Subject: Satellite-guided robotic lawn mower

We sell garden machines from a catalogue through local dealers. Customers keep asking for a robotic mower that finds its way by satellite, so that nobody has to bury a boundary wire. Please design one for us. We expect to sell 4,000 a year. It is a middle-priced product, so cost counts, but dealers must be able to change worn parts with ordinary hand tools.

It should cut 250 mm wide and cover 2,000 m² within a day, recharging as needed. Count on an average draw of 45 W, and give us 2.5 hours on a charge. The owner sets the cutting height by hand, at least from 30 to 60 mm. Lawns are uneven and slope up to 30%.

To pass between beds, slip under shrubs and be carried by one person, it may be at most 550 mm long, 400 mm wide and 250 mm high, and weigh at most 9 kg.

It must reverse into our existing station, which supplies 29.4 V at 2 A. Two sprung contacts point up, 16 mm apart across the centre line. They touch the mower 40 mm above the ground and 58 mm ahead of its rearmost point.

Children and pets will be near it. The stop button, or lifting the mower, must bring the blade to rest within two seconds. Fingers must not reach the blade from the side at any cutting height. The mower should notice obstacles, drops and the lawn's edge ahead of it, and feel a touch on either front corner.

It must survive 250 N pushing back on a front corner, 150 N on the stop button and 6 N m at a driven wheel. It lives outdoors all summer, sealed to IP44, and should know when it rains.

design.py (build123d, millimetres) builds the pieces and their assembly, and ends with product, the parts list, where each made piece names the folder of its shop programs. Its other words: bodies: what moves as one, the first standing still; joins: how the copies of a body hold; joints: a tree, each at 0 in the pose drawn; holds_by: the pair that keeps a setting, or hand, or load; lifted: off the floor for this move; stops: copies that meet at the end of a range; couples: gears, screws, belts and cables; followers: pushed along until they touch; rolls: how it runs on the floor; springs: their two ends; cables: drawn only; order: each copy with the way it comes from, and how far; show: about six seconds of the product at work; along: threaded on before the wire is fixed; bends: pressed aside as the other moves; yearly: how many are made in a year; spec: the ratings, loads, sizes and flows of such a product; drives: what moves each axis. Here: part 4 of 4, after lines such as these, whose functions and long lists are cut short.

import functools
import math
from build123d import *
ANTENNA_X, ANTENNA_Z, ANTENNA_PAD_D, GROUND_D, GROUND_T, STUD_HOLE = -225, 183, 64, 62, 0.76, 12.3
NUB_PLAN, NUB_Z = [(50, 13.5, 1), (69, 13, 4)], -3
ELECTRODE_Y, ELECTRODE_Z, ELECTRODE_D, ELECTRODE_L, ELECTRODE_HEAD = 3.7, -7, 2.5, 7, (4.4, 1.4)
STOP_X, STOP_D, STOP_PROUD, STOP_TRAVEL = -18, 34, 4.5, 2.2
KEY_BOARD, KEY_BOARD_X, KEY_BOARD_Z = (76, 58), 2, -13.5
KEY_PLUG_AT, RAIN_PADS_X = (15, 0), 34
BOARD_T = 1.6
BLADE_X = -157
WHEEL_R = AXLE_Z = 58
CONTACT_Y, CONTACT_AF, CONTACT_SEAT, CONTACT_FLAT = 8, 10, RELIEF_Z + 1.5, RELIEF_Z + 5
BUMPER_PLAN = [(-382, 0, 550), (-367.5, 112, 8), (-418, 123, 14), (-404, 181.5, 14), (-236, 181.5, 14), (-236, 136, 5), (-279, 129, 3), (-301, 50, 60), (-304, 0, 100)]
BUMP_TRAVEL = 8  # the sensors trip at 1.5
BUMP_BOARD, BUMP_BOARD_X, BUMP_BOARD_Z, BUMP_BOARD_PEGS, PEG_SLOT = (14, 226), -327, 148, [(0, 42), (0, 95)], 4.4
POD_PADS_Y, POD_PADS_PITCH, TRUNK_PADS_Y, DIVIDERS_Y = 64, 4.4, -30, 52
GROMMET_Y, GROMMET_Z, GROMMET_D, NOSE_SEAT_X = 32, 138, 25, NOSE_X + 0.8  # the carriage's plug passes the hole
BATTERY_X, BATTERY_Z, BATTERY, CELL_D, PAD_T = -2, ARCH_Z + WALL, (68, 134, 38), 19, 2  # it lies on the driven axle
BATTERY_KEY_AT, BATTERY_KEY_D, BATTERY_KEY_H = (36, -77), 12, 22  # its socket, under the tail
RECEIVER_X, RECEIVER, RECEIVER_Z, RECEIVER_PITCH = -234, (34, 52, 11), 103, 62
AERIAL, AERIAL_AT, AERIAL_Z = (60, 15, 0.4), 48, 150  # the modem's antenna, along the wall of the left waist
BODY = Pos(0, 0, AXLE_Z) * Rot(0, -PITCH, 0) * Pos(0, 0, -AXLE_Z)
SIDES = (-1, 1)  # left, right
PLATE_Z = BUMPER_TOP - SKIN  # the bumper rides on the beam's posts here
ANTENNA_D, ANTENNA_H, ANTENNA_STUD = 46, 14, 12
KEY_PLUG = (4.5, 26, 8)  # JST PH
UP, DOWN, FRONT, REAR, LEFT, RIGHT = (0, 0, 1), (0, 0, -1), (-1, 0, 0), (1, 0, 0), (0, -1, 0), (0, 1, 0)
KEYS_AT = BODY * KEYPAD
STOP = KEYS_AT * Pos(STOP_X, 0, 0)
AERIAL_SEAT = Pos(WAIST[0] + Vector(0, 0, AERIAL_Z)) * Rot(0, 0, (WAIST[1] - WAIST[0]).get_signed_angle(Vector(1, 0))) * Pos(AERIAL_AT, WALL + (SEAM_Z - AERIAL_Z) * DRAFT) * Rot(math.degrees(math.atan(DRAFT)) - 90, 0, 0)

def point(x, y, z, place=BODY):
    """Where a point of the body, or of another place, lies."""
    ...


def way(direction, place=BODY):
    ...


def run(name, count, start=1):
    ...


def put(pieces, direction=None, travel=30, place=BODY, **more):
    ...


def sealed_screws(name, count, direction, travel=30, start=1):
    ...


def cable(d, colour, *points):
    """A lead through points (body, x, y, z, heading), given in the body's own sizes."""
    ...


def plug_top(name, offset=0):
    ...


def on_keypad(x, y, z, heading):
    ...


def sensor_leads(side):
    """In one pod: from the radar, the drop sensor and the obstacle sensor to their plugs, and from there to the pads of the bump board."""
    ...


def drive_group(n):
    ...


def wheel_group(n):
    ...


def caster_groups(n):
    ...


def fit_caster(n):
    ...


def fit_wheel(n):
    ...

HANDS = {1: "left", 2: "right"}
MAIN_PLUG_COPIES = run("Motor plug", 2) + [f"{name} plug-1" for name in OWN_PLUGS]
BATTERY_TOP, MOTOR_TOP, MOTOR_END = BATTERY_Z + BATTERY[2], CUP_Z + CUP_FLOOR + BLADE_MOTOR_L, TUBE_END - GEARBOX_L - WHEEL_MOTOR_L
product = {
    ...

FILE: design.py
    # Supply rails
    #   25.9 V: battery (5 Ah, 15 A peak) -> battery key -> battery lead -> fuse F1 -> main board.
    #   Charger, 29.4 V 2 A: two contacts -> charge leads -> fuse F3 -> switch Q5 -> diode -> battery, and back through a shunt. The controller charges between 0 and 45 C only, and ends at 0.2 A.
    #   Motor rail, 25.9 V: through the transistors Q1 and Q2, which ramp it up at 3 A once the relay has closed dry, and the relay K1. One stop switch opens the transistors, the other the relay.
    #     At rest the relay lays 1.8 ohms across the rail, which brakes the blade to under 250 rpm in 2 s. The controller reads the rail and both switches at every start, and stays off until a key is pressed.
    #   5 V, 1.5 A: step-down converter on the main board, for Hall sensors and receiver, and through the resettable fuse F4 for the carriage. The power key or the charger starts it, and the controller holds it on.
    #   3.3 V, 0.3 A: regulator, for controller, Bluetooth and the tilt sensor.
    # Loads
    #   Wheel motors: a DRV8313 each, with an enable for each phase and a shunt that limits it to 2.2 A and tells the controller its load; three phases and five Hall wires in one lead.
    #   Blade motor (8 A peak): three half bridges with gate drivers on one timer, over a shunt; its lead has two more wires, for the thermistor that stops it at 100 C.
    #   Two stop switches, keys, lamps and rain electrodes: key board -> keypad lead -> main board.
    #   Two bump and two lift sensors on the bump board, two radars and four ultrasonic sensors on its tails: carriage lead -> main board. When a caster drops by 3 mm, the controller drops the relay.
    #   Satellite antenna and modem antenna -> a coax each -> receiver -> receiver lead -> main board.
    "cables": [
        cable(5, "red", ("chassis", -26, -46, BATTERY_TOP, UP), ("chassis", -39.5, -56.5, BATTERY_TOP + 17, (-1, -0.78, 0)), (*plug_top("Battery")[:3], BATTERY_TOP, DOWN), plug_top("Battery")),
        # The pack's positive runs out to the battery key and back.
        cable(4, "red", ("chassis", BATTERY_X + BATTERY[0] / 2, -28, 140, REAR), ("chassis", 45, -41, 140, LEFT), ("chassis", BATTERY_KEY_AT[0], BATTERY_KEY_AT[1] + BATTERY_KEY_D / 2, 140, LEFT)),
        *[cable(4, "black", ("chassis", 0, side * MOTOR_END, AXLE_Z, (0, -side, 0)), ("chassis", -2, side * 8, 78, UP), ("chassis", -2, side * 8, 94, UP), ("chassis", -21, side * 5, 111, FRONT), ("chassis", -38.4, side * 2.1, 126, UP),
                ("chassis", -38.4, side * 2.1, 153.2, UP), ("chassis", -45.7, side * 12, 165.6, (-0.73, side, 0)), plug_top(f"{hand} drive")) for side, hand in zip(SIDES, ("Left", "Right"))],
        *[cable(2, colour, ("chassis", 11, side * CONTACT_Y, AXLE_Z + CONTACT_FLAT + 6, (1, 0, 1)), ("chassis", 13, side * 6, 62, (-0.1, -0.2 * side, 1)), ("chassis", 7, side * 2, 82, UP), ("chassis", 7, side * 2, 104, UP), ("chassis", -12, side * 1.6 - 20, 119, (-1, -0.9, 0)),
                ("chassis", -40.5, side * 1.6 - 36, 133, UP), ("chassis", -40.5, side * 1.6 - 36, 154, UP), ("chassis", -46.7, side * 1.6 - 42.5, 163, (-1, -1, 0)), plug_top("Charge", side * 1.5)) for side, colour in zip(SIDES, ("black", "red"))],
        # The blade motor's lead swings out over the main board, with slack for the whole range of heights.
        cable(5, "black", ("cup", BLADE_X - 18, -4, MOTOR_TOP, UP), ("cup", BLADE_X - 15, -5, MOTOR_TOP + 13, (0.45, -0.1, 1)), ("chassis", BLADE_X + 22, -12, 182.5, (1, -0.15, 0)), ("chassis", -96, -16, 182, REAR), ("chassis", -75, 6, 180, RIGHT),
              ("chassis", -64, 48, 171, (0.6, 1, -0.15)), plug_top("Blade")),
        # The keypad lead and the coax lie in loops, so that the lid can be stood aside before they are unplugged.
        cable(4, "grey", on_keypad(KEY_BOARD_X + KEY_PLUG_AT[0], 0, KEY_BOARD_Z - BOARD_T - KEY_PLUG[2], DOWN), ("chassis", -15, 14, 169.5, RIGHT), ("chassis", -1, 29, 169, REAR), ("chassis", 13, 14, 169, LEFT), ("chassis", 5, -40, 169, (-0.2, -1, 0)),
              ("chassis", -32, -86, 168, FRONT), ("chassis", -74, -85, 168, FRONT), ("chassis", -100, -70, 167.5, (-1, 0.8, 0)), plug_top("Keypad")),
        cable(2.8, "black", ("chassis", ANTENNA_X, 0, ANTENNA_Z + GROUND_T - ANTENNA_STUD, DOWN), ("chassis", ANTENNA_X, -15, 156, LEFT), ("chassis", -229, -48, 150, (-0.2, -1, -0.2)), ("chassis", -248, -63, 146, FRONT), ("chassis", -265, -46, 142, RIGHT),
              ("chassis", -256, -22, 138, (1, 1.4, -0.4)), ("chassis", RECEIVER_X - 8, -6, RECEIVER_Z + RECEIVER[2], DOWN)),
        cable(1.4, "black", ("chassis", *point(-AERIAL[0] / 2 + 3, 0, AERIAL[2], AERIAL_SEAT), (-1, 0.4, 0)), ("chassis", -216, -58, 142, (-0.5, 1, -0.5)), ("chassis", -236, -30, 128, (-0.5, 1, -0.5)), ("chassis", RECEIVER_X - 8, -19, RECEIVER_Z + RECEIVER[2], DOWN)),
        *[cable(1, "grey", on_keypad(NUB_PLAN[-1][0] - ELECTRODE_L, side * ELECTRODE_Y, ELECTRODE_Z, FRONT), on_keypad(43, side * ELECTRODE_Y, ELECTRODE_Z, FRONT), on_keypad(KEY_BOARD_X + RAIN_PADS_X, side * ELECTRODE_Y, KEY_BOARD_Z, DOWN)) for side in SIDES],
        cable(4, "grey", ("chassis", RECEIVER_X + 8, -16, RECEIVER_Z + RECEIVER[2], UP), ("chassis", -203, -36, 140, (1, -0.4, 0.3)), ("chassis", BLADE_X, -47, 157, (1, 0, 0.3)), ("chassis", -118, -24, 168, (0.5, 1, 0)), plug_top("Receiver")),
        # The carriage lead is potted in with the bump board, dips through the bumper and crosses to the grommet in a bow, which takes up the roll and the bump.
        cable(5, "black", ("bumper", BUMP_BOARD_X, TRUNK_PADS_Y, BUMP_BOARD_Z + BOARD_T + 3.4, (0, 1, 0.35)), ("bumper", -335.5, -15.3, 156.3, (-1, 0.58, 0)), ("bumper", -351.5, -6, 152.5, (-1, 0.58, -0.45)), ("bumper", -360, 8.6, 145, (0, 1, -0.42)), ("bumper", -344, 25.5, 138.7, (1, 0.05, -0.05)),
              ("carriage", -308, 30.5, 137, (1, 0.12, 0)), ("chassis", -291, GROMMET_Y, GROMMET_Z, REAR), ("chassis", -278, GROMMET_Y, GROMMET_Z, REAR), ("chassis", -205, 41, 146, (1, 0.2, 0.15)), ("chassis", BLADE_X, 51, 161, (1, 0.1, 0.3)), ("chassis", -121, 40, 171, (0.6, -1, 0)), plug_top("Carriage")),
        *sensor_leads(-1), *sensor_leads(1),
    ],
    "order": [
        drive_group(1), drive_group(2),
        {"group": "axle", "steps": [
            put("Motor housing-1"), put(run("Contact O-ring", 2), DOWN, 15), put(run("Charging contact", 2), DOWN, 20), put(run("Solder tag", 2), path=[[round(v * 12, 2) for v in way(UP)], [0, -130, 0]]), put(run("Contact washer", 2), UP, 70), put(run("Contact nut", 2), UP, 70),
            put("@drive 1", LEFT, 110), put("@drive 2", RIGHT, 110), put(run("Flange screw", 4), LEFT), put(run("Flange screw", 4, 5), RIGHT), put("Riser O-ring-1", UP, 15)]},
        {"group": "cutter", "steps": [
            put("Motor cup-1"), put("Blade shaft seal-1", DOWN, 15), put(["Blade motor-1", "Blade motor shaft-1"], UP, 110), *sealed_screws("Blade motor", 4, DOWN), put("Height nut-1", FRONT, 15), put("Height nut clip-1", UP, 30)]},
        {"group": "drum", "steps": [put("Height drum-1"), put(["Cup O-ring-1", "Drum O-ring-1"], DOWN, 15)]},
        {"group": "main board", "steps": [put("Main board-1"), put(MAIN_PLUG_COPIES, UP, 15)]},
        *caster_groups(1), *caster_groups(2),
        {"group": "bumper", "steps": [put("Bumper-1"), put(run("Drop sensor", 2), DOWN), put(run("Grass radar", 2), DOWN), put(run("Radar screw", 4), DOWN), put("Bump board-1", UP, 15), put("Potting-1", in_place="poured"), put(run("Bump board plug", 6), UP, 15)]},
        {"group": "cover", "steps": [put("Sensor cover-1"), put(run("Obstacle sensor", 2), FRONT, 40)]},
        {"group": "carriage", "steps": [
            put("Beam-1"), put("Pivot bush-1", FRONT, 15), put("Pivot bush-2", REAR, 30), put(run("Bump magnet", 2), UP, 10), *fit_caster(1), *fit_caster(2), put(run("Bumper spring", 2), UP, 15),
            put("@bumper", UP, 45), put(run("Post washer", 4), UP, 20), put(run("Post screw", 4), UP), put("@cover", UP, 30), put(run("Cover screw", 6), DOWN, 150)]},
        {"group": "key board", "steps": [put("Key board-1"), *[put([f"Stop switch-{n}", f"Stop switch plunger-{n}"], UP, 15, KEYS_AT) for n in (1, 2)], put("Key board plug-1", DOWN, 15, KEYS_AT)]},
        {"group": "keypad", "steps": [
            put("Keypad housing-1"), put("Stop button-1", DOWN, 25, KEYS_AT), put("Key mat-1", UP, 10, KEYS_AT), put(run("Light pipe", 3), UP, 20, KEYS_AT), put(run("Rain electrode", 2), REAR, 15, KEYS_AT),
            put("Stop spring-1", DOWN, 25, KEYS_AT), put("@key board", DOWN, 25, KEYS_AT), put(run("Key board screw", 4), DOWN, 20, KEYS_AT)]},
        {"group": "top", "steps": [
            put("Lid-1"), put("Ground plane-1", UP), put("Antenna O-ring-1", UP), put("Antenna-1", UP), put("Antenna nut-1", DOWN, 40), put("Hood-1", UP, 50), *sealed_screws("Hood", 6, DOWN, 50),
            put("Keypad gasket-1", UP, 20, KEYS_AT), put("@keypad", UP, 35, KEYS_AT), put(run("Keypad screw", 4), DOWN, 60, KEYS_AT), put("Body seal-1", DOWN, 20)]},
        {"group": "strap", "steps": [put("Battery strap-1"), put("Battery pad-1", DOWN, 60)]},
        wheel_group(1), wheel_group(2),
        put("Tub-1"), put("Vent-1", DOWN, 45), put("Battery key socket-1", UP, 60), put("Modem antenna-1", (0, 0, 1), 8, BODY * AERIAL_SEAT), put(run("Roll stop O-ring", 2), FRONT, 15), put(run("Roll stop", 2), FRONT, 20),
        *[put(run(name, 2), path=[[round(v * 9, 2) for v in way(REAR)], [round(v * 70, 2) for v in way(UP)]]) for name in ("Roll stop washer", "Roll stop nut")],
        put("Pivot pin-1", FRONT, 40), put("Pivot screw-1", DOWN, 45),
        put("@axle", DOWN, 30), *sealed_screws("Housing", 4, UP, 80),
        put("@drum", UP, 75), *sealed_screws("Drum", 4, DOWN), put("@cutter", UP, 120),
        put("Height screw O-ring-1", DOWN, 15), put("Height screw-1", DOWN, 95), put("Height clip-1", FRONT, 12), put("Height stop washer-1", UP, 20), put("Height stop nut-1", UP, 20), put("Receiver-1", UP, 70), put(run("Receiver screw", 2), UP, 70),
        put("@main board", UP, 35), put(run("Main board screw", 8), UP, 40),
        put("Battery-1", UP, 75), put("@strap", UP, 60), put(run("Strap screw", 2), UP, 65),
        put("Grommet-1", FRONT, 15),  # it comes on the carriage lead, whose plug goes through the hole ahead of it
        put("@carriage", FRONT, 200), put("Pivot washer-1", FRONT, 9), put("Pivot clip-1", DOWN, 30),
        put("@top", UP, 40), *sealed_screws("Lid", 9, DOWN, 90), put("Blade hub-1", DOWN), put("Blade set screw-1", REAR, 22), put("Blade hub washer-1", DOWN), put("Blade hub screw-1", DOWN),
        put("Deck-1", DOWN, 60), put(run("Deck screw", 4), DOWN, 60), *fit_wheel(1), *fit_wheel(2),
        put("Blade guard-1", DOWN, 60), put(run("Guard washer", 4), DOWN), put(run("Guard screw", 4), DOWN), put("Blade-1", DOWN, 40), put(run("Blade screw", 4), DOWN), put("Battery key-1", DOWN),
    ],
    "show": [
        {"move": {"height screw": -8640}, "seconds": 1.2},
        {"move": {"height screw": -5760}, "seconds": 0.6},
        {"move": {"roll": 450, "blade": 2880}, "seconds": 2.2, "steady": True},
        {"move": {"roll": 560, "blade": 3960, "bump": BUMP_TRAVEL}, "seconds": 0.8, "steady": True},
        {"move": {"roll": 400, "blade": 5400, "bump": 0, "left swivel": 180, "right swivel": -180}, "seconds": 1.2},
        {"move": {"stop": STOP_TRAVEL}, "seconds": 0.4},
    ],
    "spec": {
        "size": [475, 360, 215], "grams": 8000, "volts": 25.9, "watts": 45, "run_hours": 2.5, "ip": 44,
        "loads": [
            *[{"joint": f"{hand} wheel", "newton_metres": 6} for hand in HANDS.values()],
            {"on": "Bumper-1", "newtons": 250, "way": way(REAR), "at": point(BUMPER_PLAN[2][0] + 8, 150, PLATE_Z - 8)},
            {"on": "Stop button-1", "newtons": 150, "way": way(DOWN, STOP), "at": point(0, 0, STOP_PROUD, STOP)},
        ],
    },
}
